Our crews hang camera gimbals, release hooks and small sprayers under hired drones, and want a machine of our own that travels in a van.
Please design a battery-electric, folding heavy-lift hexacopter. We would build 150 a year.

1. Payload 5 kg. Hover with it for 10 minutes and land with a fifth of the charge left. Full thrust at least 1.6 times the loaded weight.
2. Width 1075 mm over opposite motor housings, propellers not counted.
3. Mass 6,725 g with flight packs, without payload.
4. It flies on two packs that we already stock: 22.2 V, 10 Ah, 60 x 69 x 168 mm, 1.26 kg each. Crews change them without tools.
5. Our payload mounts clamp on two level 12 mm round rails at 150 mm centres; some need 160. They want 150 mm of free rail and 200 mm of height below it. They draw up to 10 A at 22.2 V through an XT60 plug.
6. For the van it folds without tools, stands under 600 mm high and passes an 800 mm doorway. Opened arms must lock by themselves.
7. It takes a 3 g landing on level ground with full payload and nothing stays bent.
8. The compass sits at least 150 mm above the heavy-current wiring in the body, and always faces forward.
9. Flown in dry weather from grass and gravel.
10. Works cost under 3,000 euros without packs, and under 15,000 euros for all tooling together.

We are a small machining and printing shop. We can't cut carbon fibre, having no extraction for its dust, and two people do all assembly with hand tools.

The designer's answer:

I start from weight. The target plus payload is 11.7 kg, but without carbon fibre I expect a heavier frame, about 7.7 kg with packs. I size for 12.7 kg: 12.7 x 9.81 / 6 = 20.8 N a rotor in hover, and 374 N on the skids at 3 g.

**Rotors inside 1075 mm**

With motor housings 82 mm long, the width puts each rotor 504 mm from the centre, and a hexagon puts it 504 mm from its neighbours too. An 18-inch propeller sweeps about 463 mm and leaves 40 mm between discs. A 20-inch one, at 508 mm, would overlap.

A bought 5008 outrunner of 340 rpm/V drives the propeller directly. I take 19 N at 4,100 rpm and 0.44 N m, and 39 N at 5,800 rpm and 0.88 N m. Loaded hover then needs 0.48 N m at about 4,290 rpm, against 0.55 rated. Full thrust needs 0.88 against 1.0 at the controller's 36 A limit. Hover takes 0.48 x 449 rad/s = 216 W at the shaft, so about 11.4 A a motor at 85% efficiency, and 69 A in all. Four fifths of 20 Ah last about 14 minutes.

**Which way the arms fold**

From its hinge, 158 mm out, an arm reaches 380 mm. Folded up, it would stand over 750 mm high. Folded sideways by 90 degrees, all the same way round, the arms would still reach 411 mm from the centre; folded down they reach about 340. So they fold down: four by 84 degrees onto the payload rails, the two side arms by 72 onto the skid tees.

Rigid propellers spoil this. The hanging front rotors are about 262 mm from the centre, where neighbouring discs meet after 151 mm, and a blade reaches 232. So each blade turns on a pivot 21 mm from the rotor axis and lies along its arm. At full speed an 18 g blade, with its centre 105 mm out, pulls 0.018 x 0.105 x 607² = 700 N. Two 7075-T6 plates, 4 and 2 mm thick, hold its pivot from both sides.

The hinge pin sits 16 mm below the tube's axis. Thrust (39 N x 346 mm = 13.5 N m) therefore closes the joint: the socket bears on the fork about 29 mm above the pin with some 460 N, and the catch carries none of it. The catch is a 5 mm cross bar that a spring lifts behind a hook on the socket. The hook's long nose pushes the bar down as the arm comes up, so it locks by itself. Its claw slopes 6 degrees, so the bar wedges tight, with 1.2 mm of rise left for wear. A button on top frees it in 4.5 mm, at about 5.5 to 9 N.

**Arms and hub without carbon**

The arm tube is 25 x 1 mm, I = 5438 mm⁴. In 6061-T6 (69 GPa) the motor rises 1.0 mm on the tube at full thrust; in phenolic laminate (8 GPa) it would be over 8. Stress at the socket's mouth is 39 x 305 / 435 = 27 MPa. Drawn aluminium tube is cheap and needs little more than a saw cut, a notch and a hole, which also suits the cost aim.

The hub is two laser-cut 6061-T6 plates, 3 and 1.2 mm, 35 mm apart, with milled forks between. At a fork's inner screws the arm's 14.6 N m becomes 393 N in each plate, about 7 MPa in the thin one. The same metal as one 4.2 mm plate would see about 104 MPa and bend far more. Windows over the battery bay save weight in the lower plate.

I put the speed controllers in the motor pods. In the hub, three phase wires an arm would have to cross each hinge; now two supply leads and a thin signal lead do. The pods are milled from 6061-T6, with slots for air, since the craft flies dry. The tube enters a ring on the pod's tail, and a dowel in the tube's notch sets the motor upright.

**Legs, packs and payload**

Vertical legs under the hub would stand about 196 mm apart. Splayed 25.5 degrees, they give 565 mm over the rubber feet. At 3 g each leg takes 187 N. At the bracket's lower end that is 187 x 155 / 357 = 81 MPa in the 25 x 0.8 tube. The 18 x 0.8 skids see 93.5 x 165 / 178 = 87 MPa beside the tee. The moment enters the hub through a 3 mm leg plate that also reaches the fork's screws.

The packs lie side by side in a bay under the hub, against a stop, under two straps, behind a door with four thumb screws. Six aluminium posts carry the bay. Its panels see little load, so they are routed phenolic laminate, which also insulates beside the pack leads.

The 12 mm rails hang in rubber bushes from four milled hangers, with 150 mm clear between them. A second pair of bracket holes gives 160 mm centres. A 3 g payload at mid-rail gives 42 MPa.

**Where moulds pay**

At 150 craft a year I pay for moulds only where shape and material call for one: 1,800 blades, moulded in glass-filled nylon in two hands, and 600 rubber feet. Canopy, wall panels, the mast's foot and head, and cable housings are printed in PA12, which keeps the tooling money for the blades.

**Current and leads**

Six motors at 36 A make 216 A, so a board with heavy copper planes lies between the hub plates. The packs' sockets hang from the hub just in front of the bay, and a printed duct shrouds the main leads up to two brass posts under the board, where lugs are screwed on. Arm leads lie in bows inside the hub that straighten as the arm folds. Each arm outlet has a 40 A blade fuse on the board, since without it both packs would feed a short in an arm. It carries the controller's 36 A, and at 80 A it blows within 5 s. At 8.4 mΩ and 7.2 J/K a metre, the arm's 2.08 mm² leads warm by 80² x 0.0084 x 5 / 7.2 = 37 K in that time. The payload's XT60 lead is fused at 15 A and clamped to the hub, so that a tug doesn't reach the board. The satellite receiver and compass stand on a mast that folds once a thumb screw is loosened; pins at both ends of its rod keep the compass facing forward.

**Building and reaching it**

Forks, leg plates and leg brackets go on the lower plate first, then board and main harness, bay, legs and arms. Each arm is finished on the bench, with its leads threaded before the tube is pushed home. Wall panels and upper plate close the hub. The remaining leads plug in through a 92 x 128 mm hatch under the flight controller's tray, which lifts out for service. Propellers are built from paired blades, balanced on the bench, and fitted as units. Screws, glue and solder need only hand tools; pressing in the clinch nuts by hand, and the hours two people take, have to be tried on the first craft.

**Check against the brief**

1. Hover about 14 minutes, or 12 if the payload draws its full 10 A, by estimate: to be tested. Thrust 6 x 39 / 124.6 = 1.88 times the loaded weight, if the propeller gives its 39 N: to be tested.
2. Width 1075 mm: met.
3. Mass: missed. I estimate 7.7 kg against 6,725 g, about 15% over. That is the price of aluminium. Carbon tubes and plates bought ready cut would, I expect, win back only part of the 975 g, and cost more: do you want them, or may the craft weigh 7.7 kg, plus what stiffer arms add?
4. Side by side the packs measure 121 x 69 x 168 mm in a room of 132 x 76 x 173, and plugs, straps and door open by hand: met.
5. Rail diameter and both centres: met. Free rail is 150 mm between the hangers as drawn, but play in the screw holes can take some of it: they must be set 2 mm further apart. Height below the rails is 245 mm, and 234 under the hangers: met. Supply: the lead's fuse and board connector are rated 15 A for the 10 A drawn: met.
6. Folded height is 518 mm, to the control antenna's tip, and width about 680 mm with blades laid along the arms: met. An opening arm presses its bar down about 5 of the 5.7 mm that its track allows, and the spring lifts it behind the hook, so arms lock by themselves: met. No clip holds folded arms or blades, and the front and rear pods hang only about 1 mm above a level floor, so on rough ground they touch. The craft still needs a strap for arms and blades, and pads on the rails that stop those arms higher.
7. Landing: the tubes see at most 87 MPa against a yield of 240, and stay straight. At the lower plate's worst screw I estimate 210 MPa against a yield of 240: to be tested.
8. The compass on the mast is about 185 mm above the arm fuses, and pinned: met. The flight controller has a second one, close over the board, which must be switched off in its settings before the first flight.
9. Dry use: met. The vented pods rule out rain. Over grass and gravel the blades turn about 440 mm up, but whether chaff and grit enter pods and motors isn't shown: trials must settle if the vents need mesh.
10. Cost: not costed; parts, labour and tooling must be priced against the 3,000 and 15,000 euros before anything is ordered. Drawn tube, flat laser-cut plates, printed housings and few moulds serve it.

Two hazards remain. A blown arm fuse stops a rotor, so a landing on five rotors has to be tested. So have the fuses themselves: on a dead short across both packs, and on lasting faults of 44 to 80 A, which may heat an arm's leads for longer before the fuse blows. And in unloaded hover the rotors turn at about 55 Hz, among the arms' own frequencies of roughly 45 to 61 Hz, so balanced propellers are a condition of flying. The arms must be stiffened, at hinge and hub as well as in the tube, until those frequencies lie above all hover speeds, 55 to 72 Hz, yet below the beat of the two blades at twice those speeds, from 110 Hz; this has to be worked out and proved by a vibration test, and adds mass.

The model that follows still has arms of the present stiffness, hangers 150 mm apart, and neither the strap nor the pads for folded arms. All this must be put right before it is released; the mass waits for your answer.

design.py (build123d, millimetres) builds the pieces and their assembly, and ends with product, the parts list, where each made piece names the folder of its shop programs. Its other words: bodies: what moves as one, the first standing still; joins: how the copies of a body hold; joints: a tree, each at 0 in the pose drawn; stops: copies that meet at the end of a range; springs: their two ends; cables: drawn only; order: each copy with the way it comes from, and how far; show: about six seconds of the product at work; carries: the load of its use; yearly: how many are made in a year; spec: the ratings, loads, sizes and flows of such a product; drives: what moves each axis; tools: tool points with their payload; balances: it walks, flies, swims or balances. Part 1 of 4:

FILE: design.py
"""Folding heavy-lift hexacopter: 1075 frame, 5 kg payload, two 22.2 V packs. The nose points to -Y."""
import math
from functools import cache

from build123d import *


# Frame
WIDTH = 1075
ARMS = 6
SENSOR_ARM, DISPLAY_WALL, FRONT_ARMS, SIDE_ARMS = 5, 3, (4, 5), (0, 3)  # counted anticlockwise from +X
ARM_Z = 394  # height of the arm tubes
TUBE_D, TUBE_WALL = 25, 1
LIGHT_WALL = 0.8  # of legs, skids and rails
SEAT_D = TUBE_D + 0.1  # a slit socket, before its screw draws it shut
CARBON = "phenolic laminate"
ALLOY = "aluminium 6061-T6"
PITCH = {2: 0.4, 2.5: 0.45, 3: 0.5, 4: 0.7, 5: 0.8}
CLEAR = {2.5: 2.9, 3: 3.4, 4: 4.3, 5: 5.3}
CONICAL_WASHER = {4: (9, 1), 5: (11, 1.2)}  # DIN 6796, pressed flat
LEAD_IN = 0.4
THUMB_COLLAR, DOOR_SCREW_L = (6, 5), 8
CLOCK_PIN = (3, 28)  # the spring pin that sets a tee square on its leg

# Hub
HUB = 305  # across opposite points
HUB_Z, LOWER_T, HUB_GAP, UPPER_T = 373, 3, 35, 1.2
DECK = HUB_Z + LOWER_T
CEILING = DECK + HUB_GAP
ROOF = CEILING + UPPER_T
HUB_LOBE = [(120, 30), (146, 23), (HUB / 2, 20.5)]  # half of one point: along the arm, across it
WALL_OUT, WALL_T, WALL_H, WALL_FLAT, WALL_END = 116, 1.6, HUB_GAP - 0.3, 32, (48.6, 125.2)
STANDOFF_AT, PEG_AT = (109.5, -26), (109.5, 26)  # out from the centre, along the wall
STANDOFF_D, PEG_D, PEG_H = 5, 3, 1.4
DISPLAY_Y, DISPLAY_SIZE, SCREEN = -5, 27, (23, 13)
ARMING_Y, ARMING_D = 16.5, 7
LEAD_HOLE, LEAD_HOLES = 16, [(-90, -50), (90, -50)]  # their grommets pass an XT30 plug
WIDE_GROMMET_HOLE, MODULE_HOLE = 14, (0, -78)  # its grommet passes a six-way plug
GROMMET_HOLE, WIRE_HOLES = 12, [(-95, -30), (78, -65)]  # radio and rangefinder leads
MAIN_SLOT = (36, 24, 6)  # the terminal posts and the collar round them
WINDOW_X, SPINE, CROSS_RIB, WINDOW_R = 64, 20, 8, 4  # the lower plate is open over the bay; half widths of its windows, of the strip over the duct and of the rib between the legs
CROSSING = [(SPINE, CROSS_RIB + 10), (SPINE + 10, CROSS_RIB), (WINDOW_X, CROSS_RIB)]  # round the main slot
FRONT_WINDOW = [*[(x, -y) for x, y in CROSSING], (WINDOW_X, -102), (39, -102), (SPINE, -83)]  # the right one
REAR_WINDOW = [*CROSSING, (WINDOW_X, 23), (44, 23), (44, 35), (WINDOW_X, 35), (WINDOW_X, 100), (SPINE, 100), (SPINE, 74)]  # its right half, round the tabs for board and beacon
HATCH = (92, 128, 20)  # under the canopy: a hand reaches the board's sockets through it
TRAY, TRAY_T, TRAY_SCREWS = (48, 150, 5), 2, [(x, y) for x in (-16, 16) for y in (-70, 70)]
ROOF_HOLES = [(-90, -4), (64, -18)]  # mast and receiver leads
NUT_HOLE = 4.2
BOARD_AF, BOARD_T, BOARD_LIFT, BOARD_SCREW_R = 116, 2.4, 10, 58
BOARD_SCREW_ANGLES = (30, 150, 270)
BOARD_TOP = DECK + BOARD_LIFT + BOARD_T
MAIN_PAD_X, LOOM_HEADER_X, PWM_HEADER = 8, 30, (51, 13.5)
HEADERS = {"link": (37, 330), "beacon": (47, 90), "satellite": (45, 150), "display": (32, 210), "radio": (40, 210), "range": (46, 270)}  # radius, angle
TERMINAL_W, TERMINAL_L, TERMINAL_THREAD, TERMINAL_FLANGE, TERMINAL_SCREWS = 10, 18, 9, (28, 6), (-9.5, 9.5)
TERMINAL_Z = DECK + BOARD_LIFT - TERMINAL_L
OUTLET_R, OUTLET_PIN_R, OUTLET, OUTLET_PITCH = 45, 47.5, (17, 16, 8.4), 7.2  # an XT60 socket
ARM_PLUG_L, PLUG_NOSE = 13, 7
FUSE, FUSE_R, FUSE_LEGS = (6, 19.5, 19), 41, [(x, y) for x in (-1.7, 1.7) for y in (-4.95, 4.95)]  # a blade fuse in its clips, across the way to each arm outlet
LEAD_WALLS, LEAD_D, LEAD_BEND, LEAD_PIN_R = (3, 5), 2.8, 10, 56  # the payload and auxiliary leads leave the board toward these walls
XT30, XT30_PITCH, XT30_NOSE, XT30_CUP, LEAD_OUTLET_L, LEAD_PLUG_L = (10.2, 5.2), 5, 5.5, (3, 3.2), 10.6, 10.5
LEAD_OUTLET_R, LEAD_Z = LEAD_PIN_R - 2 + LEAD_OUTLET_L, BOARD_TOP - DECK + XT30[1] / 2
CLAMP_R, LEAD_CLAMP, CLAMP_BAR_T, CLAMP_SCREWS, CLAMP_GROOVE = 88, (8, 22, 1.5), 5, (-7.5, 7.5), LEAD_D - 0.4  # the strain relief pinches both leads

# Canopy
CANOPY_H, CANOPY_SKIRT, CANOPY_WALL = 38, 8, 1.4
CANOPY_BASE = (52, 80, 19, 0)  # half width, half length, corner, waist
CANOPY_TOP = (27, 50, 7, 4)
CANOPY_EARS = [(x, y) for x in (-56, 56) for y in (-40, 40)]
EAR_T = 2.5

# Arm fold: X runs out from the pivot, Z = 0 on the tube's axis
PIVOT_R, PIVOT_Z, PIVOT_D = 158, -16, 4
FORK_HALF, FORK_GAP, FORK_FRONT, FORK_BACK, FORK_TOP, BRIDGE_Z = 20, 13, 5, -32, 15.5, 12.2
FORK_SCREWS = [(x, y) for x in (-27.5, -10.5) for y in (-16.3, 16.3)]
FORK_MIDDLE = (FORK_SCREWS[0][0] + FORK_SCREWS[2][0]) / 2
FORK_THREAD, FLOOR_THREAD, POST_THREAD, LEG_THREAD = 7.5, 6.5, 6, 7  # depths
FORK_RECESS, RECESS_DEPTH = (16, 27, 3.5), 0.8
POST_RECESS, POST_RECESS_Z, POST_RECESS_DEPTH = (7.5, 3.3), -7.75, 1.2  # across each cheek, over the pivot
LATCH_D, LATCH_L, LATCH_CHAMFER, LATCH_Z, LATCH_TRAVEL = 5, 2 * FORK_HALF - 1, 0.4, 4, 4.5
LATCH_PLAY, LATCH_RESERVE, WEDGE = 0.1, 1.2, 6  # the bar can rise further along the claw's slope as the hinge wears
GUIDE_D, GUIDE_BORE, GUIDE_Z, GUIDE_FLANGE, GUIDE_PRESS = 5.5, 4.1, (8, 20.5), (8, 0.8), 0.03
PIVOT_BUSH, BUSH_FLANGE = (5.5, 6), (9.5, 0.75)
BUTTON_D, BUTTON_L, BUTTON_HEAD, BUTTON_SLOT, BUTTON_RELIEF, BUTTON_CHAMFER = 4, 20, (8, 3), (1, 1), (2.3, 1), 0.4
SPRING_D, SPRING_WIRE, SPRING_FREE, SPRING_COILS = 7, 0.6, 16.5, 5
BUTTON_Z = LATCH_Z + LATCH_D / 2 + BUTTON_L
SPRING_Z = FORK_TOP + GUIDE_FLANGE[1]
SPRING_L = BUTTON_Z - SPRING_Z
CABLE_BORE, CABLE_BORE_Z, TUBE_STOP = 14, -2.5, 5  # the wall that the tube butts on, in socket and pod, and its hole for the leads
BOLT_SLEEVE_D, BOLT_RING = 5.6, (TUBE_D - 2 * TUBE_WALL - 0.2, 1, 8)  # across, wall, length
SOCKET_HALF, SOCKET_END, SOCKET_FLOOR, SOCKET_ROUND = 14.5, 41, FORK_FRONT + TUBE_STOP, 12
LUG_HALF, LUG_R, HEEL = FORK_GAP - BUSH_FLANGE[1] - 0.1, 5, 5.5
HOOK_SLOT, CLAW_TIP, THROAT = GUIDE_D + 1, 2.5, 7.9
CLAW = [((z - LATCH_Z) * math.tan(math.radians(WEDGE)) - LATCH_D / 2 / math.cos(math.radians(WEDGE)), z) for z in (THROAT, CLAW_TIP)]
# The spring wedges the bar between the claw and the outer wall of its track; the long nose presses the bar down as the arm comes up
HOOK = [(FORK_FRONT, THROAT), *CLAW, (-3.6, CLAW_TIP), (-12.5, 4.8), (-12.5, 6), (-7, 10.9), (-3, 11.7), (FORK_FRONT, 11.7)]
PINCH_X, PINCH_Z, PINCH_HALF, SLIT, SLIT_FROM = 35, -18, 5.5, 2, 16
BEVEL_FROM, BEVEL_ANGLE = 13, 13  # the socket's lower edges are bevelled more toward the mouth
CROSS_X, CROSS_HOLE, KNOB_D, KNOB_L, KNOB_CHAMFER = 22, 3.1, 12, 8, 1.5
FOLD, SIDE_FOLD = 84, 71.8  # the arms hang down until they lie on the rails, the side arms on the skid tees

# Pod: X runs out from its middle, Z = 0 on the tube's axis
POD_L, POD_W, POD_LOW, POD_TOP, POD_WALL, POD_ROOF = 82, 40, -10.5, 17, 1.5, 2.2
POD_R = (WIDTH - POD_L) / 2 - 0.5
POD_NOSE, POD_NOSE_FILLET, POD_TAIL = 10, 9, 12
POD_SCREWS = [(x, y) for x in (-26, 26) for y in (-17, 17)]
POD_HOLE_Z = -1.5
VENT_L, VENT_W, VENT_PITCH, VENT_ROWS, VENT_X, VENT_Z = 19, 1.5, 2.9, 5, (-11, 14), 3.4
FLOOR_T, FLOOR_SLOT, FLOOR_SLOT_X = 1.2, (7, 22), (-10, -0.5, 9)
COLLAR_L, COLLAR_D, COLLAR_RING, COLLAR_GAP, COLLAR_LUG, COLLAR_ROOT = 28, 28, 9.5, 0.4, 5, 3.2
COLLAR_Y, COLLAR_BOSS, COLLAR_SEAT, COLLAR_CORNER = 16.3, 6, 5, 1.6
COLLAR_HALF, COLLAR_END = COLLAR_Y + COLLAR_BOSS / 2, -POD_L / 2 - COLLAR_L
COLLAR_SCREWS = [(COLLAR_END + x, y) for x in (4, 14) for y in (-COLLAR_Y, COLLAR_Y)]
CAP_L, SIGHT_HOLE, SIGHT_X = COLLAR_L - COLLAR_RING - 0.5, 3, -54  # the hole under the saddle
POD_PIN, POD_PIN_Z, POD_PIN_DEPTH = (2.5, 6), TUBE_D / 2 - 0.6, 3  # a dowel along the tube, in line with its wall, keys the pod
POD_PIN_PILOT, NOTCH = (POD_PIN[0] - 0.1, POD_PIN_DEPTH + 0.5), (POD_PIN[0] + 0.05, POD_PIN[1] - POD_PIN_DEPTH)
FACE_T, FACE_H = 0.5, 26.5
PHASE_SLOT, PHASE_X = (9.5, 22, 2.5), 29  # passes the motor's plug
ESC, ESC_PAD_T = (50, 25, 9), 1
ESC_TOP = POD_LOW + ESC_PAD_T + ESC[2]
PHASE_PLUG, PHASE_PLUG_X, BULLET, BULLET_AT = (20, 20, 8), 2, (5, 20), (-10, 13)  # they lie on the speed controller
SIGNAL_PLUG, SIGNAL_PLUG_X = (12, 5, 4), -5  # on the phase plug
TUBE_FROM = PIVOT_R + SOCKET_FLOOR
ARM_L = POD_R - POD_L / 2 - TUBE_FROM

# Motor: 5008 outrunner, Z = 0 on its mounting face
ROTOR_R = 504
MOTOR_X = ROTOR_R - POD_R
MOTOR_D, MOTOR_H, MOTOR_PCD, MOTOR_PILOT = 56, 28, 25, 11
RING_Z, RING_H = 5, 10.5
STATOR_D, STACK, SLOTS, POLES = 50, 8, 24, 28
SHAFT_D, STUB_D, BEARING_D, BEARING_W, BEARING_Z = 5, 4, 13, 4, (1.5, 14.5)  # two 695 bearings
PROP_PCD = 12

# Propeller: 18 inch, folding
BLADE_PIVOT, ROOT_D, ROOT_T, BLADE_EDGE = 21, 16, 4.4, 0.9
NECK_X, NECK_TAPER = ROOT_D / 2, 0.25  # the root keeps its full section past the washers; from there its edges thin out into the airfoil
SPACER_D, SPACER_L, WASHER_D, WASHER_T = 8, 6, 14, 0.5  # the pivot screw clamps the spacer, and the blade turns round it
WAVE_T, WAVE_GAP = 0.15, SPACER_L - ROOT_T - 2 * WASHER_T  # a wave spring, 1.08 high when free, presses on the blade's root with 25 N
YOKE_T, STRAP_T, YOKE_END, YOKE_WAIST = 4, 2, 7, 11
YOKE_Z = POD_TOP + MOTOR_H
BLADE_Z = YOKE_Z + YOKE_T + WAVE_GAP + WASHER_T + ROOT_T / 2
STRAP_Z = YOKE_Z + YOKE_T + SPACER_L
BLADE_ROWS = [  # along the blade; trailing and leading edge across; their heights; thickness; camber
    (NECK_X, -ROOT_D / 2, ROOT_D / 2, 0, 0, ROOT_T, 0), (12, -9.2, 8.2, -0.5, 0.2, 4.2, 0), (20, -15, 9.5, -3, 2.6, 3.9, 0.5),
    (30, -19.5, 12.5, -5, 6.2, 3.7, 1), (43, -22.5, 14.5, -5.6, 7.4, 3.4, 1.3), (62, -23, 16, -5, 7.6, 3.1, 1.4), (90, -21.5, 16, -3.4, 6.8, 2.7, 1.3),
    (120, -19, 14.5, -2.2, 5.4, 2.3, 1.1), (150, -16, 12.5, -1.8, 3.8, 2, 0.9), (175, -13.5, 11, -2, 2.2, 1.7, 0.7), (191, -11.7, 9.8, -2.4, 1, 1.5, 0.6),
    (200, -10.7, 9.1, -2.6, 0.3, 1.4, 0.5), (204, -10.4, 8.6, -2.3, 0.2, 1.5, 0.4), (207, -10.4, 5.5, -0.4, 1.1, 1.9, 0.3),
    (209, -10.6, 0.5, 2.2, 2.9, 2.2, 0.2), (210.5, -10.9, -5.5, 4.6, 4.8, 2.3, 0.1)]
WINGLET_FROM = 200  # beyond it the edges are blunt
AIRFOIL = [(0, 0), (0.2, 0.4), (0.4, 0.74), (0.6, 0.97), (0.75, 1), (0.9, 0.72), (1, 0)]  # share of the chord from the trailing edge, share of the thickness
ROTOR_POSE = [(88, 7, -8), (90, 2, -2), (90, 4, -3), (88, 7.5, -8), (87, 1.5, -1.5), (93, 3.5, -1.5)]  # yoke from its arm, and each blade from the yoke
BLADE_LEAD, BLADE_LAG = 120, 113.5  # how far a blade swings until it meets the yoke

# Landing gear
TRACK = 565  # over the feet
FOOT_D, FOOT_L, FOOT_END, FOOT_HOLE, FOOT_GROOVES, FOOT_TAPER = 30, 38, 6, 7, (21, 27, 33), 1
SKID_X, SKID_Z, SKID_D, SKID_L = (TRACK - FOOT_D) / 2, FOOT_D / 2, 18, 384
FOOT_BORE = SKID_D - 0.8
SPLAY, LEG_PLATE_T = 25.5, 3
LEG_TOP = HUB_Z - LEG_PLATE_T
LEG_L = (LEG_TOP - SKID_Z) / math.cos(math.radians(SPLAY))
LEG_X = SKID_X - LEG_L * math.sin(math.radians(SPLAY))
LEG_PLATE = [(80, 22), (116, 24), (124, 30), (151.5, 30)]
LEG_SLOT, LEG_SLOT_X = (12, 4), 136
SLEEVE_D, SLEEVE_L, SLEEVE_EAR, SLEEVE_EAR_Z = 29, 34, (23, 43), -13
SLEEVE_LUG, SLEEVE_PINCH, SLEEVE_SLIT = 23.5, (19.8, -28), 1
LEG_SCREWS = [(x, y) for x in (-4.5, 8.5) for y in (-17.5, 17.5)]
TEE_D, TEE_H, TEE_CROSS_D, TEE_CROSS_L, TEE_SLIT, TEE_LUG, TEE_FLOOR = 29, 43, 21, 43, 1.2, 4.5, 11
TEE_BORE, TEE_SLIT_Z, TEE_PIN_Z = SKID_D + 0.2, 13, 28
TEE_SCREWS = [(y, z) for y in (-17.8, 17.8) for z in (20, 38)]

# Battery bay and payload rails
CLEARANCE = 270
BAY_HALF, BAY_L, BAY_FRONT, PANEL_T, BAY_TOP = 74, 224, -119, 1.5, 370.5
BAY_REAR = BAY_FRONT + BAY_L
BAR, BAR_Y, BAR_PITCH, BAR_HOLES = (8, 5), (-99.5, 0, 99.5), 10, 15
BAR_X = [BAR_PITCH * (k - BAR_HOLES // 2) for k in range(BAR_HOLES)]
BAY_FLOOR_Z, BAY_FLOOR_T = CLEARANCE + BAR[1], 2
BAY_DECK = BAY_FLOOR_Z + BAY_FLOOR_T
POST = 8
POST_L = HUB_Z - BAY_DECK
POST_X, POST_Y = BAY_HALF - POST / 2, (BAY_FRONT + PANEL_T + POST / 2, BAY_REAR - PANEL_T - POST / 2)
POSTS = [(x, y) for y in (*POST_Y, BAR_Y[1]) for x in (-POST_X, POST_X)]  # front, rear
END_SCREW_Z, SIDE_SCREW_Z, PANEL_LOW = (287, 361), (295, 353), 271  # the lower screws stand clear of the posts' end threads
SIDE_WINDOWS, SIDE_WINDOW_Z = [(-56, 94), (50, 82)], (288, 352)  # centre and length: a hand reaches straps and leads
PACK, PACK_Y, PACK_X, PAD_T = (60, 168, 69), 14, 30.5, 2
PACK_FRONT, PACK_Z = PACK_Y - PACK[1] / 2, BAY_DECK + PAD_T
BALANCE_PLUG, BALANCE_Z = (20, 6, 8), 335
STOP_H, STOP_T, STOP_FOOT, STOP_WING, STOP_SCREWS = 16, 2.5, 14, 16, [(x, PACK_FRONT - 9) for x in (-25, 25)]
DOOR_PAD, DOOR_PAD_Z = (110, 40, 6), 313
GUARD_H, GUARD_T, GUARD_Z = 18, 1.5, 308
BELT_Y, BELT_W, BELT_T = (-36, 74), 20, 1.2
BRACKET, BRACKET_T, BRACKET_SCREWS = ((35, 85), (75, 103.5)), 2, (40, 60)
RAIL_D, RAIL_L, RAIL_X, RAIL_WIDE_X, RAIL_Z = 12, 325, 75, 80, 251
HANGER_CLEAR, HANGER_L, HANGER_D, HANGER_NECK = 150, 20, 20, 8
BUSH_D, BUSH_BORE = 16, RAIL_D - 0.2
HANGER_Y = (HANGER_CLEAR + HANGER_L) / 2
HANGER_TOP = CLEARANCE - BRACKET_T - RAIL_Z
HANGER_SCREWS, HANGER_LUG, HANGER_PINCH, HANGER_SLIT, HANGER_ROOT = (-5, 5), (7.5, -16.5), -13.5, 2, 2.1

# Pack junction: Z = 0 under the lower plate
JUNCTION, JUNCTION_TOP, JUNCTION_BOSS, JUNCTION_CROWN, JUNCTION_BACK = (48, 25, 9), -4, 14, (24, 5), BAY_FRONT - 0.3
DUCT_W, DUCT_H, DUCT_WALL, DUCT_COLLAR = MAIN_SLOT[0] - 1, 17.5, 1.5, 5
DUCT_EARS = [(x, y) for x in (-24, 24) for y in (-96, 0)]
XT90, XT90_PITCH, XT90_NOSE, XT90_CUP = (21, 10), 11, 12, (6, 6)  # width and thickness of its shell; diameter and length of a solder cup
SOCKET_L, PACK_PLUG_L, PACK_LEAD_D, PACK_BEND = 22, 21, 4.4, 15  # the plug with its cover; 10 AWG leads, and the radius that they bend at
LUG_D, LUG_T, LUG_BARREL = 11, 1.5, (9, 8, 22)  # diameter, and from where to where it lies before the screw
V_ANGLE, V_TOP = 42, -3.5  # the sleeves and the pack leads rise across the front at this angle, toward this height
LANE_ENDS = {-1: 10.5, 1: 3.5}  # how far down the V the plus and the minus leads run back into the duct
SOCKET_BACK = LANE_ENDS[-1] + PACK_BEND + 3.5 + XT90_CUP[1]  # down the V: the bend, a straight, and the cup

# Mast, radios and sensors
MAST_AT, MAST_WAY, MAST_D, MAST_PIVOT, MAST_TOP = (-116, -8), 230, 5, 12, 592  # it folds between two rotors, 38 clear of both
MAST_SCREWS, MAST_FOOT_T, KNUCKLE, KNUCKLE_L, KNUCKLE_BORE = (-14.5, 14.5), 4, 12, 32, 15
CLEVIS_WALL, MAST_LOCK_Z, MAST_LOCK_DEPTH, MAST_LOCK_L, INSERT, INSERT_SHOULDER = 4, 10.5, 1.5, 10, (4, 6), 2
MAST_PIN, MAST_PIN_Z = (2, 12), 8  # spring pins that keep the compass facing forward, from each end of the rod
MAST_LOCK_FREE, MAST_LOCK_OUT = 4 * 360, 12 * 360  # the thumb screw lets go of the mast, and leaves its thread
CLEVIS_HALF, CLEVIS_BACK = KNUCKLE / 2 + 0.2 + CLEVIS_WALL, -KNUCKLE / 2 - CLEVIS_WALL
MAST_LOCK = (0, MAST_LOCK_DEPTH - CLEVIS_HALF, MAST_PIVOT + MAST_LOCK_Z)
SEAT_T, SEAT_BOSS = 2, 14
MAST_L = MAST_TOP - SEAT_T - (ROOF + MAST_PIVOT + KNUCKLE_BORE)
CASE, CASE_H, CASE_SCREW = 55, 15, 22
GNSS_D, GNSS_H, GNSS_OUTLET = 44, 11, (4, 3)
RADIO_S, CLAMP_L, RADIO_OFF, RADIO = 214, 34, 16, (11, 26, 47)  # along the leg from the skid
RADIO_DROP, RADIO_PINCH, RADIO_LUG, WHIP_L = 8, 22, 4, 106
RECEIVER_AT, RECEIVER, ELBOW, AERIAL_L = (98, -26), (36, 22, 17), 35, 94
SENSOR_X, SENSOR, HOLDER_T = -19, (15, 26, 16), 2
CARRIER, CUBE, DAMPER_T = (44, 94, 9), (38, 38, 22), 2
POWER_MODULE, POWER_MODULE_Y = (28, 40, 13), -68
MODULE_Z = HUB_Z - DUCT_H + DUCT_WALL
BEACON, BEACON_Y = (36, 26, 8), 88
PAYLOAD_AT, AUX_AT, TAG_AT = (-101, -50, 257), (101, -50, 273), (98.5, -50, 286)

UP = (Align.CENTER, Align.CENTER, Align.MIN)
DOWN = (Align.CENTER, Align.CENTER, Align.MAX)
X, Y, Z = Vector(1, 0, 0), Vector(0, 1, 0), Vector(0, 0, 1)


def turned(point, angle):
    c, s = math.cos(math.radians(angle)), math.sin(math.radians(angle))
    return (point[0] * c - point[1] * s, point[0] * s + point[1] * c)


def around(points, first=0):
    """The points of one arm (first = 0) or one wall (first = 30), repeated round the hub."""
    return [turned(p, first + 360 / ARMS * k) for k in range(ARMS) for p in points]


def corners(sketch, points):
    return [sketch.vertices().sort_by_distance((*p, 0))[0] for p in points]


def rod(at, way, d, length, mode=Mode.ADD):
    with Locations(Plane(at, z_dir=way)):
        Cylinder(d / 2, length, align=UP, mode=mode)


def bore(at, way, d, depth):
    rod(at, way, d, depth, Mode.SUBTRACT)


def tap(at, way, m, depth):
    """A blind thread, drilled four pitches deeper."""
    bore(at, way, m, depth)
    bore(at, way, m - PITCH[m], depth + 4 * PITCH[m])


def lead_in(at, way, d):
    """The chamfer at the mouth of a bore."""
    with Locations(Plane(at, z_dir=way)):
        Cone(d / 2 + LEAD_IN, d / 2, LEAD_IN, align=UP, mode=Mode.SUBTRACT)


def block(x, y, z, mode=Mode.ADD):
    with Locations((min(x), min(y), min(z))):
        Box(abs(x[1] - x[0]), abs(y[1] - y[0]), abs(z[1] - z[0]), align=Align.MIN, mode=mode)


def holes(points, d):
    with Locations(*points):
        Circle(d / 2, mode=Mode.SUBTRACT)


def tube(d, inner, length):
    with BuildPart() as piece:
        with BuildSketch():
            Circle(d / 2)
            Circle(inner / 2, mode=Mode.SUBTRACT)
        extrude(amount=length)
    return piece.part


# ---------------------------------------------------------------- hub

FORK_HOLES = around([(PIVOT_R + x, y) for x, y in FORK_SCREWS])
STANDOFFS, PEGS = around([STANDOFF_AT], 30), around([PEG_AT], 30)
LEG_HOLES = [turned((LEG_X + x, y), a) for a in (0, 180) for x, y in LEG_SCREWS]
BOARD_HOLES = [turned((BOARD_SCREW_R, 0), a) for a in BOARD_SCREW_ANGLES]
MAST_HOLES = [tuple(a + b for a, b in zip(MAST_AT, turned((0, y), MAST_WAY))) for y in MAST_SCREWS]
ROOF_NUTS = CANOPY_EARS + MAST_HOLES + TRAY_SCREWS
MAIN_PADS = [(-MAIN_PAD_X, 0), (MAIN_PAD_X, 0)]
TERMINAL_HOLES = [(x, y) for x, _ in MAIN_PADS for y in TERMINAL_SCREWS]
LEAD_ANGLES = [30 + 360 / ARMS * k for k in LEAD_WALLS]
CLAMP_HOLES = [turned((CLAMP_R, y), a) for a in LEAD_ANGLES for y in CLAMP_SCREWS]


def hub_outline():
    with BuildSketch() as star:
        Polygon(*around([(x, -y) for x, y in HUB_LOBE] + HUB_LOBE[::-1]), align=None)
        fillet(corners(star, around([HUB_LOBE[0], (HUB_LOBE[0][0], -HUB_LOBE[0][1])])), 20)
        fillet(corners(star, around([HUB_LOBE[2], (HUB_LOBE[2][0], -HUB_LOBE[2][1])])), 2)
        holes(FORK_HOLES + STANDOFFS + PEGS, CLEAR[3])
    return star.sketch


def hub_windows():
    with BuildSketch() as windows:
        Polygon(*FRONT_WINDOW[::-1], align=None)
        mirror(about=Plane.YZ)
        Polygon(*REAR_WINDOW, *[(-x, y) for x, y in REAR_WINDOW[::-1]], align=None)
        fillet(windows.vertices(), WINDOW_R)
    return windows.sketch


def make_lower_plate():
    with BuildPart() as plate:
        with BuildSketch():
            add(hub_outline())
            holes(LEG_HOLES + BOARD_HOLES + POSTS, CLEAR[3])
            holes(LEAD_HOLES, LEAD_HOLE)
            holes(WIRE_HOLES, GROMMET_HOLE)
            holes([MODULE_HOLE], WIDE_GROMMET_HOLE)
            holes(DUCT_EARS + CLAMP_HOLES, NUT_HOLE)
            RectangleRounded(*MAIN_SLOT, mode=Mode.SUBTRACT)
            add(hub_windows(), mode=Mode.SUBTRACT)
        extrude(amount=LOWER_T)
    return plate.part


def make_upper_plate():
    with BuildPart() as plate:
        with BuildSketch():
            add(hub_outline())
            holes(ROOF_NUTS, NUT_HOLE)
            holes(ROOF_HOLES, WIDE_GROMMET_HOLE)
            RectangleRounded(*HATCH, mode=Mode.SUBTRACT)
        extrude(amount=UPPER_T)
    return plate.part


def make_controller_tray():
    """Bridges the hatch, and lifts off with the flight controller on it."""
    with BuildPart() as tray:
        with BuildSketch():
            RectangleRounded(*TRAY)
            holes(TRAY_SCREWS, CLEAR[3])
        extrude(amount=TRAY_T)
    return tray.part


def make_wall_panel():
    """Closes the hub between two forks. It slips over a standoff, and a peg enters each plate."""
    half, out = WALL_END
    with BuildPart() as panel:
        with BuildSketch() as wall:
            path = [(out, -half), (WALL_OUT, -WALL_FLAT), (WALL_OUT, WALL_FLAT), (out, half)]
            inner = [(out - 1.6, half - 0.9), (WALL_OUT - WALL_T, WALL_FLAT + 0.4)]
            Polygon(*path, *inner, *[(x, -y) for x, y in inner[::-1]], align=None)
            fillet(corners(wall, path[1:3]), 28)
            fillet(corners(wall, [inner[1], (inner[1][0], -inner[1][1])]), 28 + WALL_T)
        extrude(amount=WALL_H)
        for (x, y), d in ((STANDOFF_AT, STANDOFF_D + 3), (PEG_AT, PEG_D + 2.5)):
            rod((x, y, 0), Z, d, WALL_H)
            block((x, WALL_OUT - WALL_T / 2), (y - 0.8, y + 0.8), (0, WALL_H))
        bore((*STANDOFF_AT, 0), Z, STANDOFF_D + 0.5, WALL_H)
        rod((*PEG_AT, -PEG_H), Z, PEG_D, WALL_H + 2 * PEG_H)
        chamfer(panel.edges().group_by(Axis.Z)[0] + panel.edges().group_by(Axis.Z)[-1], 0.4)
    return panel.part


def make_display_panel():
    with BuildPart() as panel:
        add(make_wall_panel())
        with BuildSketch(Plane.YZ.offset(WALL_OUT - WALL_T)):
            with Locations((DISPLAY_Y, HUB_GAP / 2)):
                RectangleRounded(*SCREEN, 1)
            with Locations((ARMING_Y, HUB_GAP / 2)):
                Circle(ARMING_D / 2 + 0.2)
        extrude(amount=WALL_T, mode=Mode.SUBTRACT)
    return panel.part


def canopy_outline(size, inset, z):
    w, l, c, waist = size
    w, l, c = w - inset, l - inset, c - 0.6 * inset
    quarter = [(w - waist, 0.25 * l), (w, 0.5 * l), (w, l - c), (w - c, l)]
    half = [(x, -y) for x, y in quarter[::-1]] + quarter
    return Face(Wire.make_polygon([(x, y, z) for x, y in half + [(-x, -y) for x, y in half]]))


def make_canopy():
    with BuildPart() as canopy:
        loft([canopy_outline(CANOPY_BASE, 0, 0), canopy_outline(CANOPY_BASE, 0.5, CANOPY_SKIRT), canopy_outline(CANOPY_TOP, 0, CANOPY_H)], ruled=True)
        for x, y in CANOPY_EARS:
            with BuildSketch():
                with Locations((x - math.copysign(3, x), y)):
                    SlotOverall(14, 8)
                holes([(x, y)], CLEAR[3])
            extrude(amount=EAR_T)
        loft([canopy_outline(CANOPY_BASE, CANOPY_WALL, 0), canopy_outline(CANOPY_BASE, CANOPY_WALL + 0.5, CANOPY_SKIRT - 0.6),
              canopy_outline(CANOPY_TOP, 0.7, CANOPY_H - CANOPY_WALL)], ruled=True, mode=Mode.SUBTRACT)
    return canopy.part


def board_outline():
    return around([(BOARD_AF / 2, -BOARD_AF / 4), (BOARD_AF / 2, BOARD_AF / 4)])


def make_power_board():
    with BuildPart() as board:
        with BuildSketch():
            Polygon(*board_outline(), align=None)
            holes(BOARD_HOLES, 3.2)
            holes(TERMINAL_HOLES, CLEAR[4])
            holes(around([(FUSE_R + x, y) for x, y in FUSE_LEGS]), 1.7)
            holes(around([(OUTLET_PIN_R, s * OUTLET_PITCH / 2) for s in (-1, 1)]), 2.7)
            holes([turned((LEAD_PIN_R, s * XT30_PITCH / 2), a) for s in (-1, 1) for a in LEAD_ANGLES], 1.9)
        extrude(amount=BOARD_T)
    return board.part


def make_terminal_post():
    """Two screws through the board draw its flange onto the pad, and keep it from turning; a main lead's lug is screwed to its foot."""
    with BuildPart() as post:
        Box(TERMINAL_W, TERMINAL_W, TERMINAL_L, align=UP)
        with Locations((0, 0, TERMINAL_L)):
            Box(TERMINAL_W, *TERMINAL_FLANGE, align=DOWN)
        tap((0, 0, 0), Z, 5, TERMINAL_THREAD)
        for y in TERMINAL_SCREWS:
            bore((0, y, TERMINAL_L), -Z, 4, TERMINAL_FLANGE[1])
    return post.part


def clamp_jaw(height):
    """Half of a strain relief, below Z = 0: two grooves with flared mouths, and two screw holes."""
    with BuildPart() as jaw:
        with BuildSketch():
            RectangleRounded(*LEAD_CLAMP)
            holes([(0, y) for y in CLAMP_SCREWS], CLEAR[3])
        extrude(amount=-height)
        for y in (-XT30_PITCH / 2, XT30_PITCH / 2):
            bore((-LEAD_CLAMP[0] / 2, y, 0), X, CLAMP_GROOVE, LEAD_CLAMP[0])
            for side in (-1, 1):
                lead_in((side * LEAD_CLAMP[0] / 2, y, 0), X * -side, CLAMP_GROOVE)
    return jaw.part


def make_lead_clamp():
    """Stands on the lower plate between outlet and grommet, and takes the pull of a hanging lead."""
    return clamp_jaw(LEAD_Z)


def make_clamp_bar():
    return clamp_jaw(CLAMP_BAR_T)


# ---------------------------------------------------------------- arm fold

def fork_gap():
    """The room between the cheeks, flared where the socket enters."""
    half = [(FORK_BACK - 12, FORK_GAP), (FORK_FRONT - LEAD_IN, FORK_GAP), (FORK_FRONT + 2, FORK_GAP + LEAD_IN + 2), (FORK_FRONT + 12, FORK_GAP + LEAD_IN + 2)]
    with BuildSketch() as gap:
        Polygon(*[(x, -y) for x, y in half], *half[::-1], align=None)
    return gap.sketch


def make_fork():
    """Two cheeks between the hub plates, joined by the bridge that the socket stops against."""
    low, high = DECK - ARM_Z, CEILING - ARM_Z
    with BuildPart() as fork:
        block((FORK_BACK, -FORK_FRONT), (-FORK_HALF, FORK_HALF), (low, high))
        block((-FORK_FRONT, FORK_FRONT), (-FORK_HALF, FORK_HALF), (PIVOT_Z + 0.3, FORK_TOP))
        with BuildSketch(Plane.XZ):
            with Locations((0, PIVOT_Z + 0.3)):  # just above the pivot, so that the folding socket clears it
                Circle(FORK_FRONT)
            Polygon((-FORK_FRONT, low), (0, low), (0, PIVOT_Z + 0.3), (-FORK_FRONT, PIVOT_Z + 0.3), align=None)
        extrude(amount=FORK_HALF, both=True)
        with BuildSketch(Plane.XY.offset(BRIDGE_Z)):
            add(fork_gap())
        extrude(amount=2 * PIVOT_Z - BRIDGE_Z, mode=Mode.SUBTRACT)
        with BuildSketch(Plane.XY.offset(low)):  # the way for the leads, and lightening between the screws
            with Locations((-FORK_FRONT, 0)):
                RectangleRounded(FORK_FRONT - FORK_BACK, 2 * FORK_GAP, 4.2, align=(Align.MAX, Align.CENTER))
            with Locations((FORK_MIDDLE, 0)):
                SlotOverall(2 * FORK_HALF - 4.4, 10, rotation=90)
        extrude(amount=HUB_GAP, mode=Mode.SUBTRACT)
        for side in (-1, 1):
            with BuildSketch(Plane.XZ.offset(side * FORK_HALF)):
                with Locations((FORK_MIDDLE, -1.5)):
                    RectangleRounded(*FORK_RECESS)
            extrude(amount=-side * RECESS_DEPTH, mode=Mode.SUBTRACT)
            with BuildSketch(Plane.XZ.offset(side * FORK_HALF)):
                with Locations((FORK_FRONT, POST_RECESS_Z)):
                    RectangleRounded(4 * FORK_FRONT, *POST_RECESS)
            extrude(amount=-side * POST_RECESS_DEPTH, taper=45, mode=Mode.SUBTRACT)
            lead_in((0, side * FORK_HALF, PIVOT_Z), Y * -side, PIVOT_D)
        with BuildSketch(Plane.XZ):  # the latch bar's track
            with Locations((-LATCH_PLAY / 2, LATCH_Z + (LATCH_RESERVE - LATCH_TRAVEL) / 2)):
                SlotOverall(LATCH_D + LATCH_RESERVE + LATCH_TRAVEL, LATCH_D + LATCH_PLAY, rotation=90)
        extrude(amount=FORK_HALF, both=True, mode=Mode.SUBTRACT)
        bore((0, -FORK_HALF, PIVOT_Z), Y, PIVOT_D, 2 * FORK_HALF)
        bore((0, 0, FORK_TOP), -Z, GUIDE_D, FORK_TOP - BRIDGE_Z)
        lead_in((0, 0, FORK_TOP), -Z, GUIDE_D)
        for x, y in FORK_SCREWS:
            tap((x, y, high), -Z, 3, FORK_THREAD)
            tap((x, y, low), Z, 3, FORK_THREAD)
    return fork.part


def bevel_plane(side):
    """A 45 degree bevel on the socket's lower edge, skewed to run out toward the pivot."""
    nx, ny = turned((0, 1), -BEVEL_ANGLE)
    return Plane((BEVEL_FROM, side * SOCKET_HALF, -SOCKET_HALF), x_dir=(ny, -side * nx, 0), z_dir=(nx, side * ny, -1))


def make_socket():
    """Clamps the arm tube, turns on the pivot, and hooks over the latch bar when the arm is level."""
    with BuildPart() as socket:
        with BuildSketch(Plane.YZ.offset(FORK_FRONT)) as section:
            Rectangle(2 * SOCKET_HALF, 2 * SOCKET_HALF)
            fillet(section.vertices().group_by(Axis.Y)[-1], SOCKET_ROUND)
        extrude(amount=SOCKET_END - FORK_FRONT)
        for side in (-1, 1):
            split(bisect_by=bevel_plane(side), keep=Keep.BOTTOM)
        with BuildSketch(Plane.XZ) as lug:
            Polygon((0, PIVOT_Z - HEEL), (FORK_FRONT, PIVOT_Z - HEEL), (BEVEL_FROM - 1, -SOCKET_HALF), (FORK_FRONT, -SOCKET_HALF),
                    (FORK_FRONT, PIVOT_Z + LUG_R), (0, PIVOT_Z + LUG_R), align=None)
            with Locations((0, PIVOT_Z - (HEEL - LUG_R) / 2)):
                Circle((HEEL + LUG_R) / 2)
        extrude(amount=LUG_HALF, both=True)
        with BuildSketch(Plane.XZ) as hook:
            Polygon(*HOOK[::-1], align=None)
            fillet(corners(hook, HOOK[1:2]), 1.6)
        extrude(amount=LUG_HALF, both=True)
        with BuildSketch():  # room for the button's guide
            with Locations((HOOK_SLOT / 2 + 0.5, 0)):
                SlotOverall(4 * HOOK_SLOT, HOOK_SLOT, align=(Align.MAX, Align.CENTER))
        extrude(amount=SOCKET_HALF, mode=Mode.SUBTRACT)
        with BuildSketch(Plane.XZ):
            with Locations((PINCH_X, PINCH_Z)):
                Circle(3.5)
                Rectangle(7, -SOCKET_HALF - PINCH_Z, align=(Align.CENTER, Align.MIN))
        extrude(amount=PINCH_HALF, both=True)
        bore((SOCKET_END, 0, 0), -X, SEAT_D, SOCKET_END - SOCKET_FLOOR)
        bore((FORK_FRONT, 0, CABLE_BORE_Z), X, CABLE_BORE, SOCKET_FLOOR)
        chamfer(socket.faces().sort_by(Axis.X)[-1].inner_wires()[0].edges(), LEAD_IN)
        with BuildSketch():
            with Locations((SLIT_FROM + 15, 0)):
                SlotOverall(30, SLIT)
        extrude(amount=2 * PINCH_Z, mode=Mode.SUBTRACT)
        bore((0, -LUG_HALF, PIVOT_Z), Y, PIVOT_BUSH[0], 2 * LUG_HALF)
        for side in (-1, 1):
            lead_in((0, side * LUG_HALF, PIVOT_Z), Y * -side, PIVOT_BUSH[0])
        bore((CROSS_X, -SOCKET_HALF, 0), Y, CROSS_HOLE, 2 * SOCKET_HALF)
        bore((PINCH_X, 0, PINCH_Z), -Y, CLEAR[3], PINCH_HALF)
        bore((PINCH_X, 0, PINCH_Z), Y, 3, PINCH_HALF)
    return socket.part


def make_latch_bar():
    """The slot in its end lies along the thread, so a driver turns that toward the button."""
    with BuildPart() as bar:
        Cylinder(LATCH_D / 2, LATCH_L)
        chamfer(bar.edges().filter_by(GeomType.CIRCLE), LATCH_CHAMFER)
        bore((0, -LATCH_D, 0), Y, 3, 2 * LATCH_D)
        with Locations((0, 0, LATCH_L / 2)):
            Box(BUTTON_SLOT[0], LATCH_D, BUTTON_SLOT[1], align=DOWN, mode=Mode.SUBTRACT)
    return bar.part


def make_button_guide():
    """Pressed into the fork's bridge. It guides the button's stem, and seats and centres the spring. Z as on the fork."""
    low, high = GUIDE_Z
    with BuildPart() as guide:
        rod((0, 0, low), Z, GUIDE_D + GUIDE_PRESS, high - low)
        chamfer(guide.edges().filter_by(GeomType.CIRCLE), LEAD_IN / 2)
        rod((0, 0, FORK_TOP), Z, *GUIDE_FLANGE)
        bore((0, 0, low), Z, GUIDE_BORE, high - low)
    return guide.part


def make_release_button():
    """Z = 0 under its head. The spring lifts it, and with it the latch bar that it is screwed into."""
    with BuildPart() as button:
        Cylinder(BUTTON_HEAD[0] / 2, BUTTON_HEAD[1], align=UP)
        rod((0, 0, 0), -Z, BUTTON_D, BUTTON_L)
        rod((0, 0, -BUTTON_L), -Z, *BUTTON_RELIEF)
        rod((0, 0, -BUTTON_L - BUTTON_RELIEF[1]), -Z, 3, LATCH_D - BUTTON_RELIEF[1])
        chamfer(button.edges().group_by(Axis.Z)[0] + button.edges().group_by(Axis.Z)[-1], BUTTON_CHAMFER)
        with Locations((0, 0, BUTTON_HEAD[1])):
            Box(BUTTON_HEAD[0], *BUTTON_SLOT, align=DOWN, mode=Mode.SUBTRACT)
    return button.part


def make_latch_spring():
    return tube(SPRING_D, SPRING_D - 2 * SPRING_WIRE, SPRING_L)


def make_thumb_nut():
    """On the bolt that pins the tube in its socket."""
    with BuildPart() as nut:
        Cylinder(KNOB_D / 2, KNOB_L, align=UP)
        chamfer(nut.edges().sort_by(Axis.Z)[-1], KNOB_CHAMFER)
        bore((0, 0, 0), Z, 3, KNOB_L)
    return nut.part

def make_arm_tube():
    with BuildPart() as arm:
        add(tube(TUBE_D, TUBE_D - 2 * TUBE_WALL, ARM_L))
        bore((0, -TUBE_D, CROSS_X - SOCKET_FLOOR), Y, CROSS_HOLE, 2 * TUBE_D)
        with BuildSketch(Plane.YZ):  # the notch for the pod's dowel
            with Locations((0, ARM_L)):
                SlotCenterToCenter(2 * NOTCH[1], NOTCH[0], rotation=90)
        extrude(amount=-TUBE_D, mode=Mode.SUBTRACT)
    return arm.part


def make_bolt_sleeve():
    """Bonded into the arm tube before the leads go in. The cross bolt runs through its bar, and the leads pass under it."""
    d, wall, length = BOLT_RING
    with BuildPart() as sleeve:
        rod((0, -d / 2, 0), Y, BOLT_SLEEVE_D, d)
        Cylinder(d / 2 - wall / 2, length, mode=Mode.INTERSECT)
        with Locations((0, 0, -length / 2)):
            add(tube(d, d - 2 * wall, length))
        chamfer(sleeve.faces().sort_by(Axis.Z)[-1].outer_wire().edges(), LEAD_IN)
        bore((0, -d / 2, 0), Y, CLEAR[3], d)
    return sleeve.part


# ---------------------------------------------------------------- pod

def pod_outline(inset=0):
    x, y = POD_L / 2, POD_W / 2
    tail_r = (POD_TAIL ** 2 + (y - COLLAR_D / 2) ** 2) / (POD_W - COLLAR_D)
    with BuildSketch() as plan:
        with BuildLine():
            ThreePointArc((x - POD_NOSE, -y), (x, 0), (x - POD_NOSE, y))
            Line((x - POD_NOSE, y), (POD_TAIL - x, y))
            RadiusArc((POD_TAIL - x, y), (-x, COLLAR_D / 2), -tail_r)
            Line((-x, COLLAR_D / 2), (-x, -COLLAR_D / 2))
            RadiusArc((-x, -COLLAR_D / 2), (POD_TAIL - x, -y), -tail_r)
            Line((POD_TAIL - x, -y), (x - POD_NOSE, -y))
        make_face()
        fillet(plan.vertices().group_by(Axis.X)[-1], POD_NOSE_FILLET)
        if inset:
            offset(amount=-inset)
    return plan.sketch


def pod_room():
    """The inside, round the four screw bosses, with the corners that a 6 mm cutter leaves."""
    with BuildSketch() as room:
        add(pod_outline(POD_WALL + 3.2))
        holes(POD_SCREWS, 5.4 + 2 * 3.2)
        with Locations((TUBE_STOP + 3.2 - POD_L / 2, 0)):
            Rectangle(POD_L, POD_W, align=(Align.MAX, Align.CENTER), mode=Mode.SUBTRACT)
        offset(amount=3.2)
    return room.sketch


def collar_section(side, bore_d):
    """Half of the tube clamp, seen along the tube: side 1 above it, -1 below."""
    root = math.sqrt(COLLAR_D ** 2 / 4 - COLLAR_LUG ** 2)
    with BuildSketch() as half:
        Circle(COLLAR_D / 2)
        Rectangle(2 * COLLAR_HALF + 2, 2 * COLLAR_LUG)
        fillet(corners(half, [(-root, side * COLLAR_LUG), (root, side * COLLAR_LUG)]), COLLAR_ROOT)
        Circle(bore_d / 2, mode=Mode.SUBTRACT)
        with Locations((0, side * (COLLAR_GAP + COLLAR_D / 2))):
            Rectangle(2 * POD_W, COLLAR_D, mode=Mode.INTERSECT)
    return half.sketch


def collar_plan(length):
    """The clamp from above, with a round boss for each screw."""
    with BuildSketch() as plan:
        with Locations((COLLAR_END + COLLAR_L / 2, 0)):
            Rectangle(2 * COLLAR_L, COLLAR_D)
        with Locations(*[(x, 0) for x, _ in COLLAR_SCREWS[::2]]):
            SlotCenterToCenter(2 * COLLAR_Y, COLLAR_BOSS, rotation=90)
        fillet(corners(plan, [(x + s * COLLAR_BOSS / 2, math.copysign(COLLAR_D / 2, y)) for x, y in COLLAR_SCREWS for s in (-1, 1)]), COLLAR_CORNER)
        with Locations((COLLAR_END + length / 2, 0)):
            Rectangle(length, 2 * POD_W, mode=Mode.INTERSECT)
    return plan.sketch


MOTOR_HOLES = [turned((MOTOR_PCD / 2, 0), 45 + 90 * k) for k in range(4)]
VENTS = [(x, VENT_Z + VENT_PITCH * (k - VENT_ROWS // 2)) for x in VENT_X for k in range(VENT_ROWS)]


def make_pod():
    """The tube enters a closed ring on the pod's tail, where its notch slides over a dowel that sets the motor upright; the cap clamps it on the saddle beyond."""
    r = COLLAR_D / 2
    with BuildPart() as pod:
        with BuildSketch(Plane.YZ.offset(COLLAR_END)):
            add(collar_section(-1, SEAT_D))
        extrude(amount=COLLAR_L)
        with BuildSketch():
            add(collar_plan(COLLAR_L))
        extrude(amount=-COLLAR_D, mode=Mode.INTERSECT)
        with BuildSketch(Plane.YZ.offset(-POD_L / 2)):
            with BuildLine():
                ThreePointArc((-r, 0), (0, r), (r, 0))
                Polyline((r, 0), (r, -COLLAR_GAP), (-r, -COLLAR_GAP), (-r, 0))
            make_face()
        extrude(amount=COLLAR_RING, dir=-X)
        bore((-POD_L / 2, 0, 0), -X, SEAT_D, COLLAR_L)
        lead_in((COLLAR_END, 0, 0), X, SEAT_D)
        bore((SIGHT_X, 0, 0), -Z, SIGHT_HOLE, COLLAR_D)
        with BuildSketch(Plane.XY.offset(POD_LOW)):
            add(pod_outline())
        extrude(amount=POD_TOP - POD_LOW)
        with BuildSketch(Plane.XY.offset(POD_LOW)):
            add(pod_room())
        extrude(amount=POD_TOP - POD_ROOF - POD_LOW, mode=Mode.SUBTRACT)
        bore((-POD_L / 2, 0, POD_HOLE_Z), X, CABLE_BORE, TUBE_STOP + 3)
        bore((-POD_L / 2 - COLLAR_RING, 0, POD_PIN_Z), X, POD_PIN[0], COLLAR_RING + POD_PIN_DEPTH)
        bore((-POD_L / 2, 0, POD_PIN_Z), X, *POD_PIN_PILOT)
        with BuildSketch(Plane.XZ):
            with Locations(*VENTS):
                SlotOverall(VENT_L, VENT_W)
        extrude(amount=POD_W / 2, both=True, mode=Mode.SUBTRACT)
        with BuildSketch(Plane.XY.offset(POD_TOP)):
            with Locations((MOTOR_X, 0)):
                Circle(MOTOR_PILOT / 2)
                with Locations(*MOTOR_HOLES):
                    Circle(CLEAR[3] / 2)
            with Locations((PHASE_X, 0)):
                RectangleRounded(*PHASE_SLOT)
        extrude(amount=-POD_ROOF, mode=Mode.SUBTRACT)
        for x, y in POD_SCREWS:
            tap((x, y, POD_LOW), Z, 2.5, FLOOR_THREAD)
        for x, y in COLLAR_SCREWS:
            bore((x, y, 0), -Z, 2.5, 2 * COLLAR_LUG)
    return pod.part


def make_collar_cap():
    with BuildPart() as cap:
        with BuildSketch(Plane.YZ.offset(COLLAR_END)):
            add(collar_section(1, TUBE_D))
        extrude(amount=CAP_L)
        with BuildSketch():
            add(collar_plan(CAP_L))
        extrude(amount=COLLAR_D, mode=Mode.INTERSECT)
        for x, y in COLLAR_SCREWS:
            bore((x, y, COLLAR_LUG), Z, COLLAR_SEAT, COLLAR_D)
            bore((x, y, 0), Z, CLEAR[2.5], COLLAR_LUG)
    return cap.part


def make_pod_floor():
    with BuildPart() as floor:
        with BuildSketch():
            add(pod_outline(0.2))
            holes(POD_SCREWS, CLEAR[2.5])
            with Locations(*[(x, 0) for x in FLOOR_SLOT_X]):
                RectangleRounded(*FLOOR_SLOT, 1.5, mode=Mode.SUBTRACT)
        extrude(amount=FLOOR_T)
    return floor.part


FACE_FROM = 26.5  # the end face wraps the nose from here


def make_end_face():
    """A film round the pod's nose."""
    with BuildPart() as face:
        with BuildSketch():
            add(pod_outline(-FACE_T))
            add(pod_outline(), mode=Mode.SUBTRACT)
            with Locations((FACE_FROM, 0)):
                Rectangle(POD_L, 2 * POD_W, align=(Align.MIN, Align.CENTER), mode=Mode.INTERSECT)
        extrude(amount=FACE_H)
    return face.part


def make_controller_pad():
    with BuildPart() as pad:
        with BuildSketch():
            RectangleRounded(ESC[0], ESC[1] + 4, 2)
            RectangleRounded(28, FLOOR_SLOT[1], 2, mode=Mode.SUBTRACT)
        extrude(amount=ESC_PAD_T)
    return pad.part


def make_speed_controller():
    with BuildPart() as esc:
        Box(*ESC, align=UP)
        fillet(esc.edges().filter_by(Axis.X), 2)
        with Locations(*[(0, y, 0) for y in (-7.5, -2.5, 2.5, 7.5)]):  # fins over the floor's slots
            Box(26, 2.5, 2, align=UP, mode=Mode.SUBTRACT)
    return esc.part


# ---------------------------------------------------------------- motor, a bought unit

def make_motor_base():
    with BuildPart() as base:
        Cylinder(16, 4, align=UP)
        Cylinder(8, BEARING_Z[1] + BEARING_W, align=UP)
        bore((0, 0, 0), Z, BEARING_D - 2, MOTOR_H)
        bore((0, 0, 0), Z, BEARING_D, BEARING_Z[0] + BEARING_W)
        bore((0, 0, BEARING_Z[1]), Z, BEARING_D, BEARING_W)
        for x, y in MOTOR_HOLES:
            bore((x, y, 0), Z, 3, 4)
    return base.part


def stator_section():
    with BuildSketch() as section:
        Circle(12.5)
        with PolarLocations(STATOR_D / 2 - 7, SLOTS):
            Rectangle(12, 1.6)
        with PolarLocations(STATOR_D / 2 - 0.7, SLOTS):
            Rectangle(1.2, 5)
    return section.sketch


def make_motor_stator():
    with BuildPart() as stator:
        with BuildSketch(Plane.XY.offset(RING_Z + 2)):
            add(stator_section())
            Circle(8, mode=Mode.SUBTRACT)
        extrude(amount=STACK)
    return stator.part


def make_motor_windings():
    with BuildPart() as coils:
        with BuildSketch(Plane.XY.offset(RING_Z - 0.5)):
            with PolarLocations(18.4, SLOTS):
                Trapezoid(4.9, 9.6, 85, rotation=90)
        extrude(amount=STACK + 5)
        with BuildSketch(Plane.XY.offset(RING_Z - 0.5)):  # the links between the coils
            Circle(14.2)
            Circle(12.8, mode=Mode.SUBTRACT)
        extrude(amount=1.5)
        with BuildSketch(Plane.XY.offset(RING_Z + 2)):
            with PolarLocations(18.4, SLOTS):
                Rectangle(11, 1.6)
        extrude(amount=STACK, mode=Mode.SUBTRACT)
    return coils.part


def make_motor_magnet_ring():
    with BuildPart() as ring:
        with BuildSketch(Plane.XY.offset(RING_Z)):
            Circle(MOTOR_D / 2)
            Circle(MOTOR_D / 2 - 1.2, mode=Mode.SUBTRACT)
        extrude(amount=RING_H)
        with BuildSketch(Plane.XY.offset(RING_Z + 2)):
            with PolarLocations(STATOR_D / 2 + 1.2, POLES):
                Rectangle(1.6, 4.4)
        extrude(amount=STACK)
    return ring.part


PROP_HOLES = [turned((PROP_PCD / 2, 0), 90 * k) for k in range(4)]


def make_motor_bell():
    rim, r = RING_Z + RING_H, MOTOR_D / 2
    with BuildPart() as bell:
        with BuildSketch(Plane.XZ):
            Polygon((SHAFT_D / 2, rim + 3), (3.8, rim + 3), (3.8, rim + 3.8), (9, rim + 3.8), (r - 3, rim + 2.4), (r - 2, rim), (r, rim), (r, rim + 2.2),
                    (r - 2, rim + 3.8), (10, rim + 5.8), (9, MOTOR_H), (SHAFT_D / 2, MOTOR_H), align=None)
        revolve(axis=Axis.Z)
        with BuildSketch(Plane.XY.offset(rim)) as windows:
            Circle(r - 3.5)
            Circle(11.5, mode=Mode.SUBTRACT)
            with PolarLocations(r / 2, 6):
                Rectangle(r, 3.5, mode=Mode.SUBTRACT)
            fillet(windows.vertices(), 2)
        extrude(amount=MOTOR_H, mode=Mode.SUBTRACT)
        for x, y in PROP_HOLES:
            bore((x, y, MOTOR_H), -Z, 3, 6)
    return bell.part


def make_motor_shaft():
    with BuildPart() as shaft:
        rod((0, 0, 0), Z, SHAFT_D, MOTOR_H)
        rod((0, 0, MOTOR_H), Z, STUB_D, YOKE_T)
        chamfer(shaft.edges().group_by(Axis.Z)[-1], 0.4)
        rod((0, 0, BEARING_Z[0] - 0.7), Z, 7.4, 0.7)  # retaining ring
    return shaft.part


def make_bearing_outer_ring():
    return tube(BEARING_D, 7.8, BEARING_W)


def make_bearing_inner_ring():
    return tube(7.6, SHAFT_D, BEARING_W)


# ---------------------------------------------------------------- propeller

def yoke_outline():
    with BuildSketch() as plan:
        x, y = turned((YOKE_END, 0), math.degrees(math.acos((YOKE_WAIST - YOKE_END) / BLADE_PIVOT)))
        a, b = (x * YOKE_WAIST / YOKE_END, y * YOKE_WAIST / YOKE_END), (BLADE_PIVOT + x, y)
        with BuildLine():
            for s in (-1, 1):
                Line((s * a[0], a[1]), (s * b[0], b[1]))
                Line((s * a[0], -a[1]), (s * b[0], -b[1]))
                ThreePointArc((s * b[0], b[1]), (s * (BLADE_PIVOT + YOKE_END), 0), (s * b[0], -b[1]))
                ThreePointArc((-a[0], s * a[1]), (0, s * YOKE_WAIST), (a[0], s * a[1]))
        make_face()
        holes([(-BLADE_PIVOT, 0), (BLADE_PIVOT, 0)], PIVOT_D)
    return plan.sketch


def make_yoke():
    """The propeller hub's lower plate: on the motor's 4 mm stub and its four M3 on a 12 circle."""
    with BuildPart() as yoke:
        with BuildSketch():
            add(yoke_outline())
            holes([(0, 0)], STUB_D)
            holes(PROP_HOLES, CLEAR[3])
            holes([(-12.5, 0), (12.5, 0)], 5)
        extrude(amount=YOKE_T)
    return yoke.part


def make_yoke_strap():
    """The yoke's four screws pass through its openings, so the propeller goes on and off as a balanced unit."""
    with BuildPart() as strap:
        with BuildSketch():
            add(yoke_outline())
            holes([(0, 0)], 3.5)
            holes(PROP_HOLES[1::2], 6)
            with Locations((-9.3, 0), (9.3, 0)):
                RectangleRounded(12.8, 11, 5, mode=Mode.SUBTRACT)
        extrude(amount=STRAP_T)
    return strap.part


def blade_line(row, side):
    """Points of one section from the trailing to the leading edge: side 1 the back, -1 the face."""
    x, y0, y1, z0, z1, thick, camber = row
    edge = thick - 0.4 if x >= WINGLET_FROM else max(BLADE_EDGE, ROOT_T - NECK_TAPER * (x - NECK_X))
    return [Vector(x, y0 + (y1 - y0) * t, z0 + (z1 - z0) * t + camber * h + side * (edge + (thick - edge) * h) / 2) for t, h in AIRFOIL]


def blade_curve(row, side):
    return Edge.make_spline(blade_line(row, side), parameters=[t for t, _ in AIRFOIL])


def blade_section(row):
    back, face = blade_curve(row, 1), blade_curve(row, -1)
    return Face(Wire([back, Edge.make_line(back @ 1, face @ 1), face, Edge.make_line(face @ 0, back @ 0)]))


@cache
def make_blade_ccw():
    """Turns anticlockwise, seen from above. The tip is bent up into a winglet."""
    with BuildPart() as blade:
        loft([blade_section(row) for row in BLADE_ROWS])
        with BuildSketch():
            Circle(ROOT_D / 2)
            Rectangle(NECK_X, ROOT_D, align=(Align.MIN, Align.CENTER))
            holes([(0, 0)], SPACER_D + 0.2)
        extrude(amount=ROOT_T / 2, both=True)
    return blade.part


def make_blade_cw():
    with BuildPart() as blade:
        add(make_blade_ccw())
        mirror(about=Plane.XZ, mode=Mode.REPLACE)
    return blade.part


# ---------------------------------------------------------------- landing gear

LEG_FACE = Plane((0, 0, 0), x_dir=(math.cos(math.radians(SPLAY)), 0, -math.sin(math.radians(SPLAY))),
                 z_dir=(math.sin(math.radians(SPLAY)), 0, math.cos(math.radians(SPLAY))))  # the hub's underside, seen from a leg


def make_leg_plate():
    with BuildPart() as plate:
        with BuildSketch() as plan:
            Polygon(*[(x, -y) for x, y in LEG_PLATE], *LEG_PLATE[::-1], align=None)
            fillet(plan.vertices(), 4)
            holes(FORK_HOLES[:4] + LEG_HOLES[:4], CLEAR[3])
            with Locations((LEG_SLOT_X, 0)):
                SlotOverall(*LEG_SLOT, mode=Mode.SUBTRACT)
        extrude(amount=LEG_PLATE_T)
    return plate.part


def sleeve_section():
    root = math.sqrt(SLEEVE_D ** 2 / 4 - PINCH_HALF ** 2)
    with BuildSketch() as sleeve:
        Circle(SLEEVE_D / 2)
        Rectangle(SLEEVE_LUG, 2 * PINCH_HALF, align=(Align.MIN, Align.CENTER))
        fillet(sleeve.vertices().group_by(Axis.X)[-1], 0.8)
        fillet(corners(sleeve, [(root, -PINCH_HALF), (root, PINCH_HALF)]), 5.2)
    return sleeve.sketch
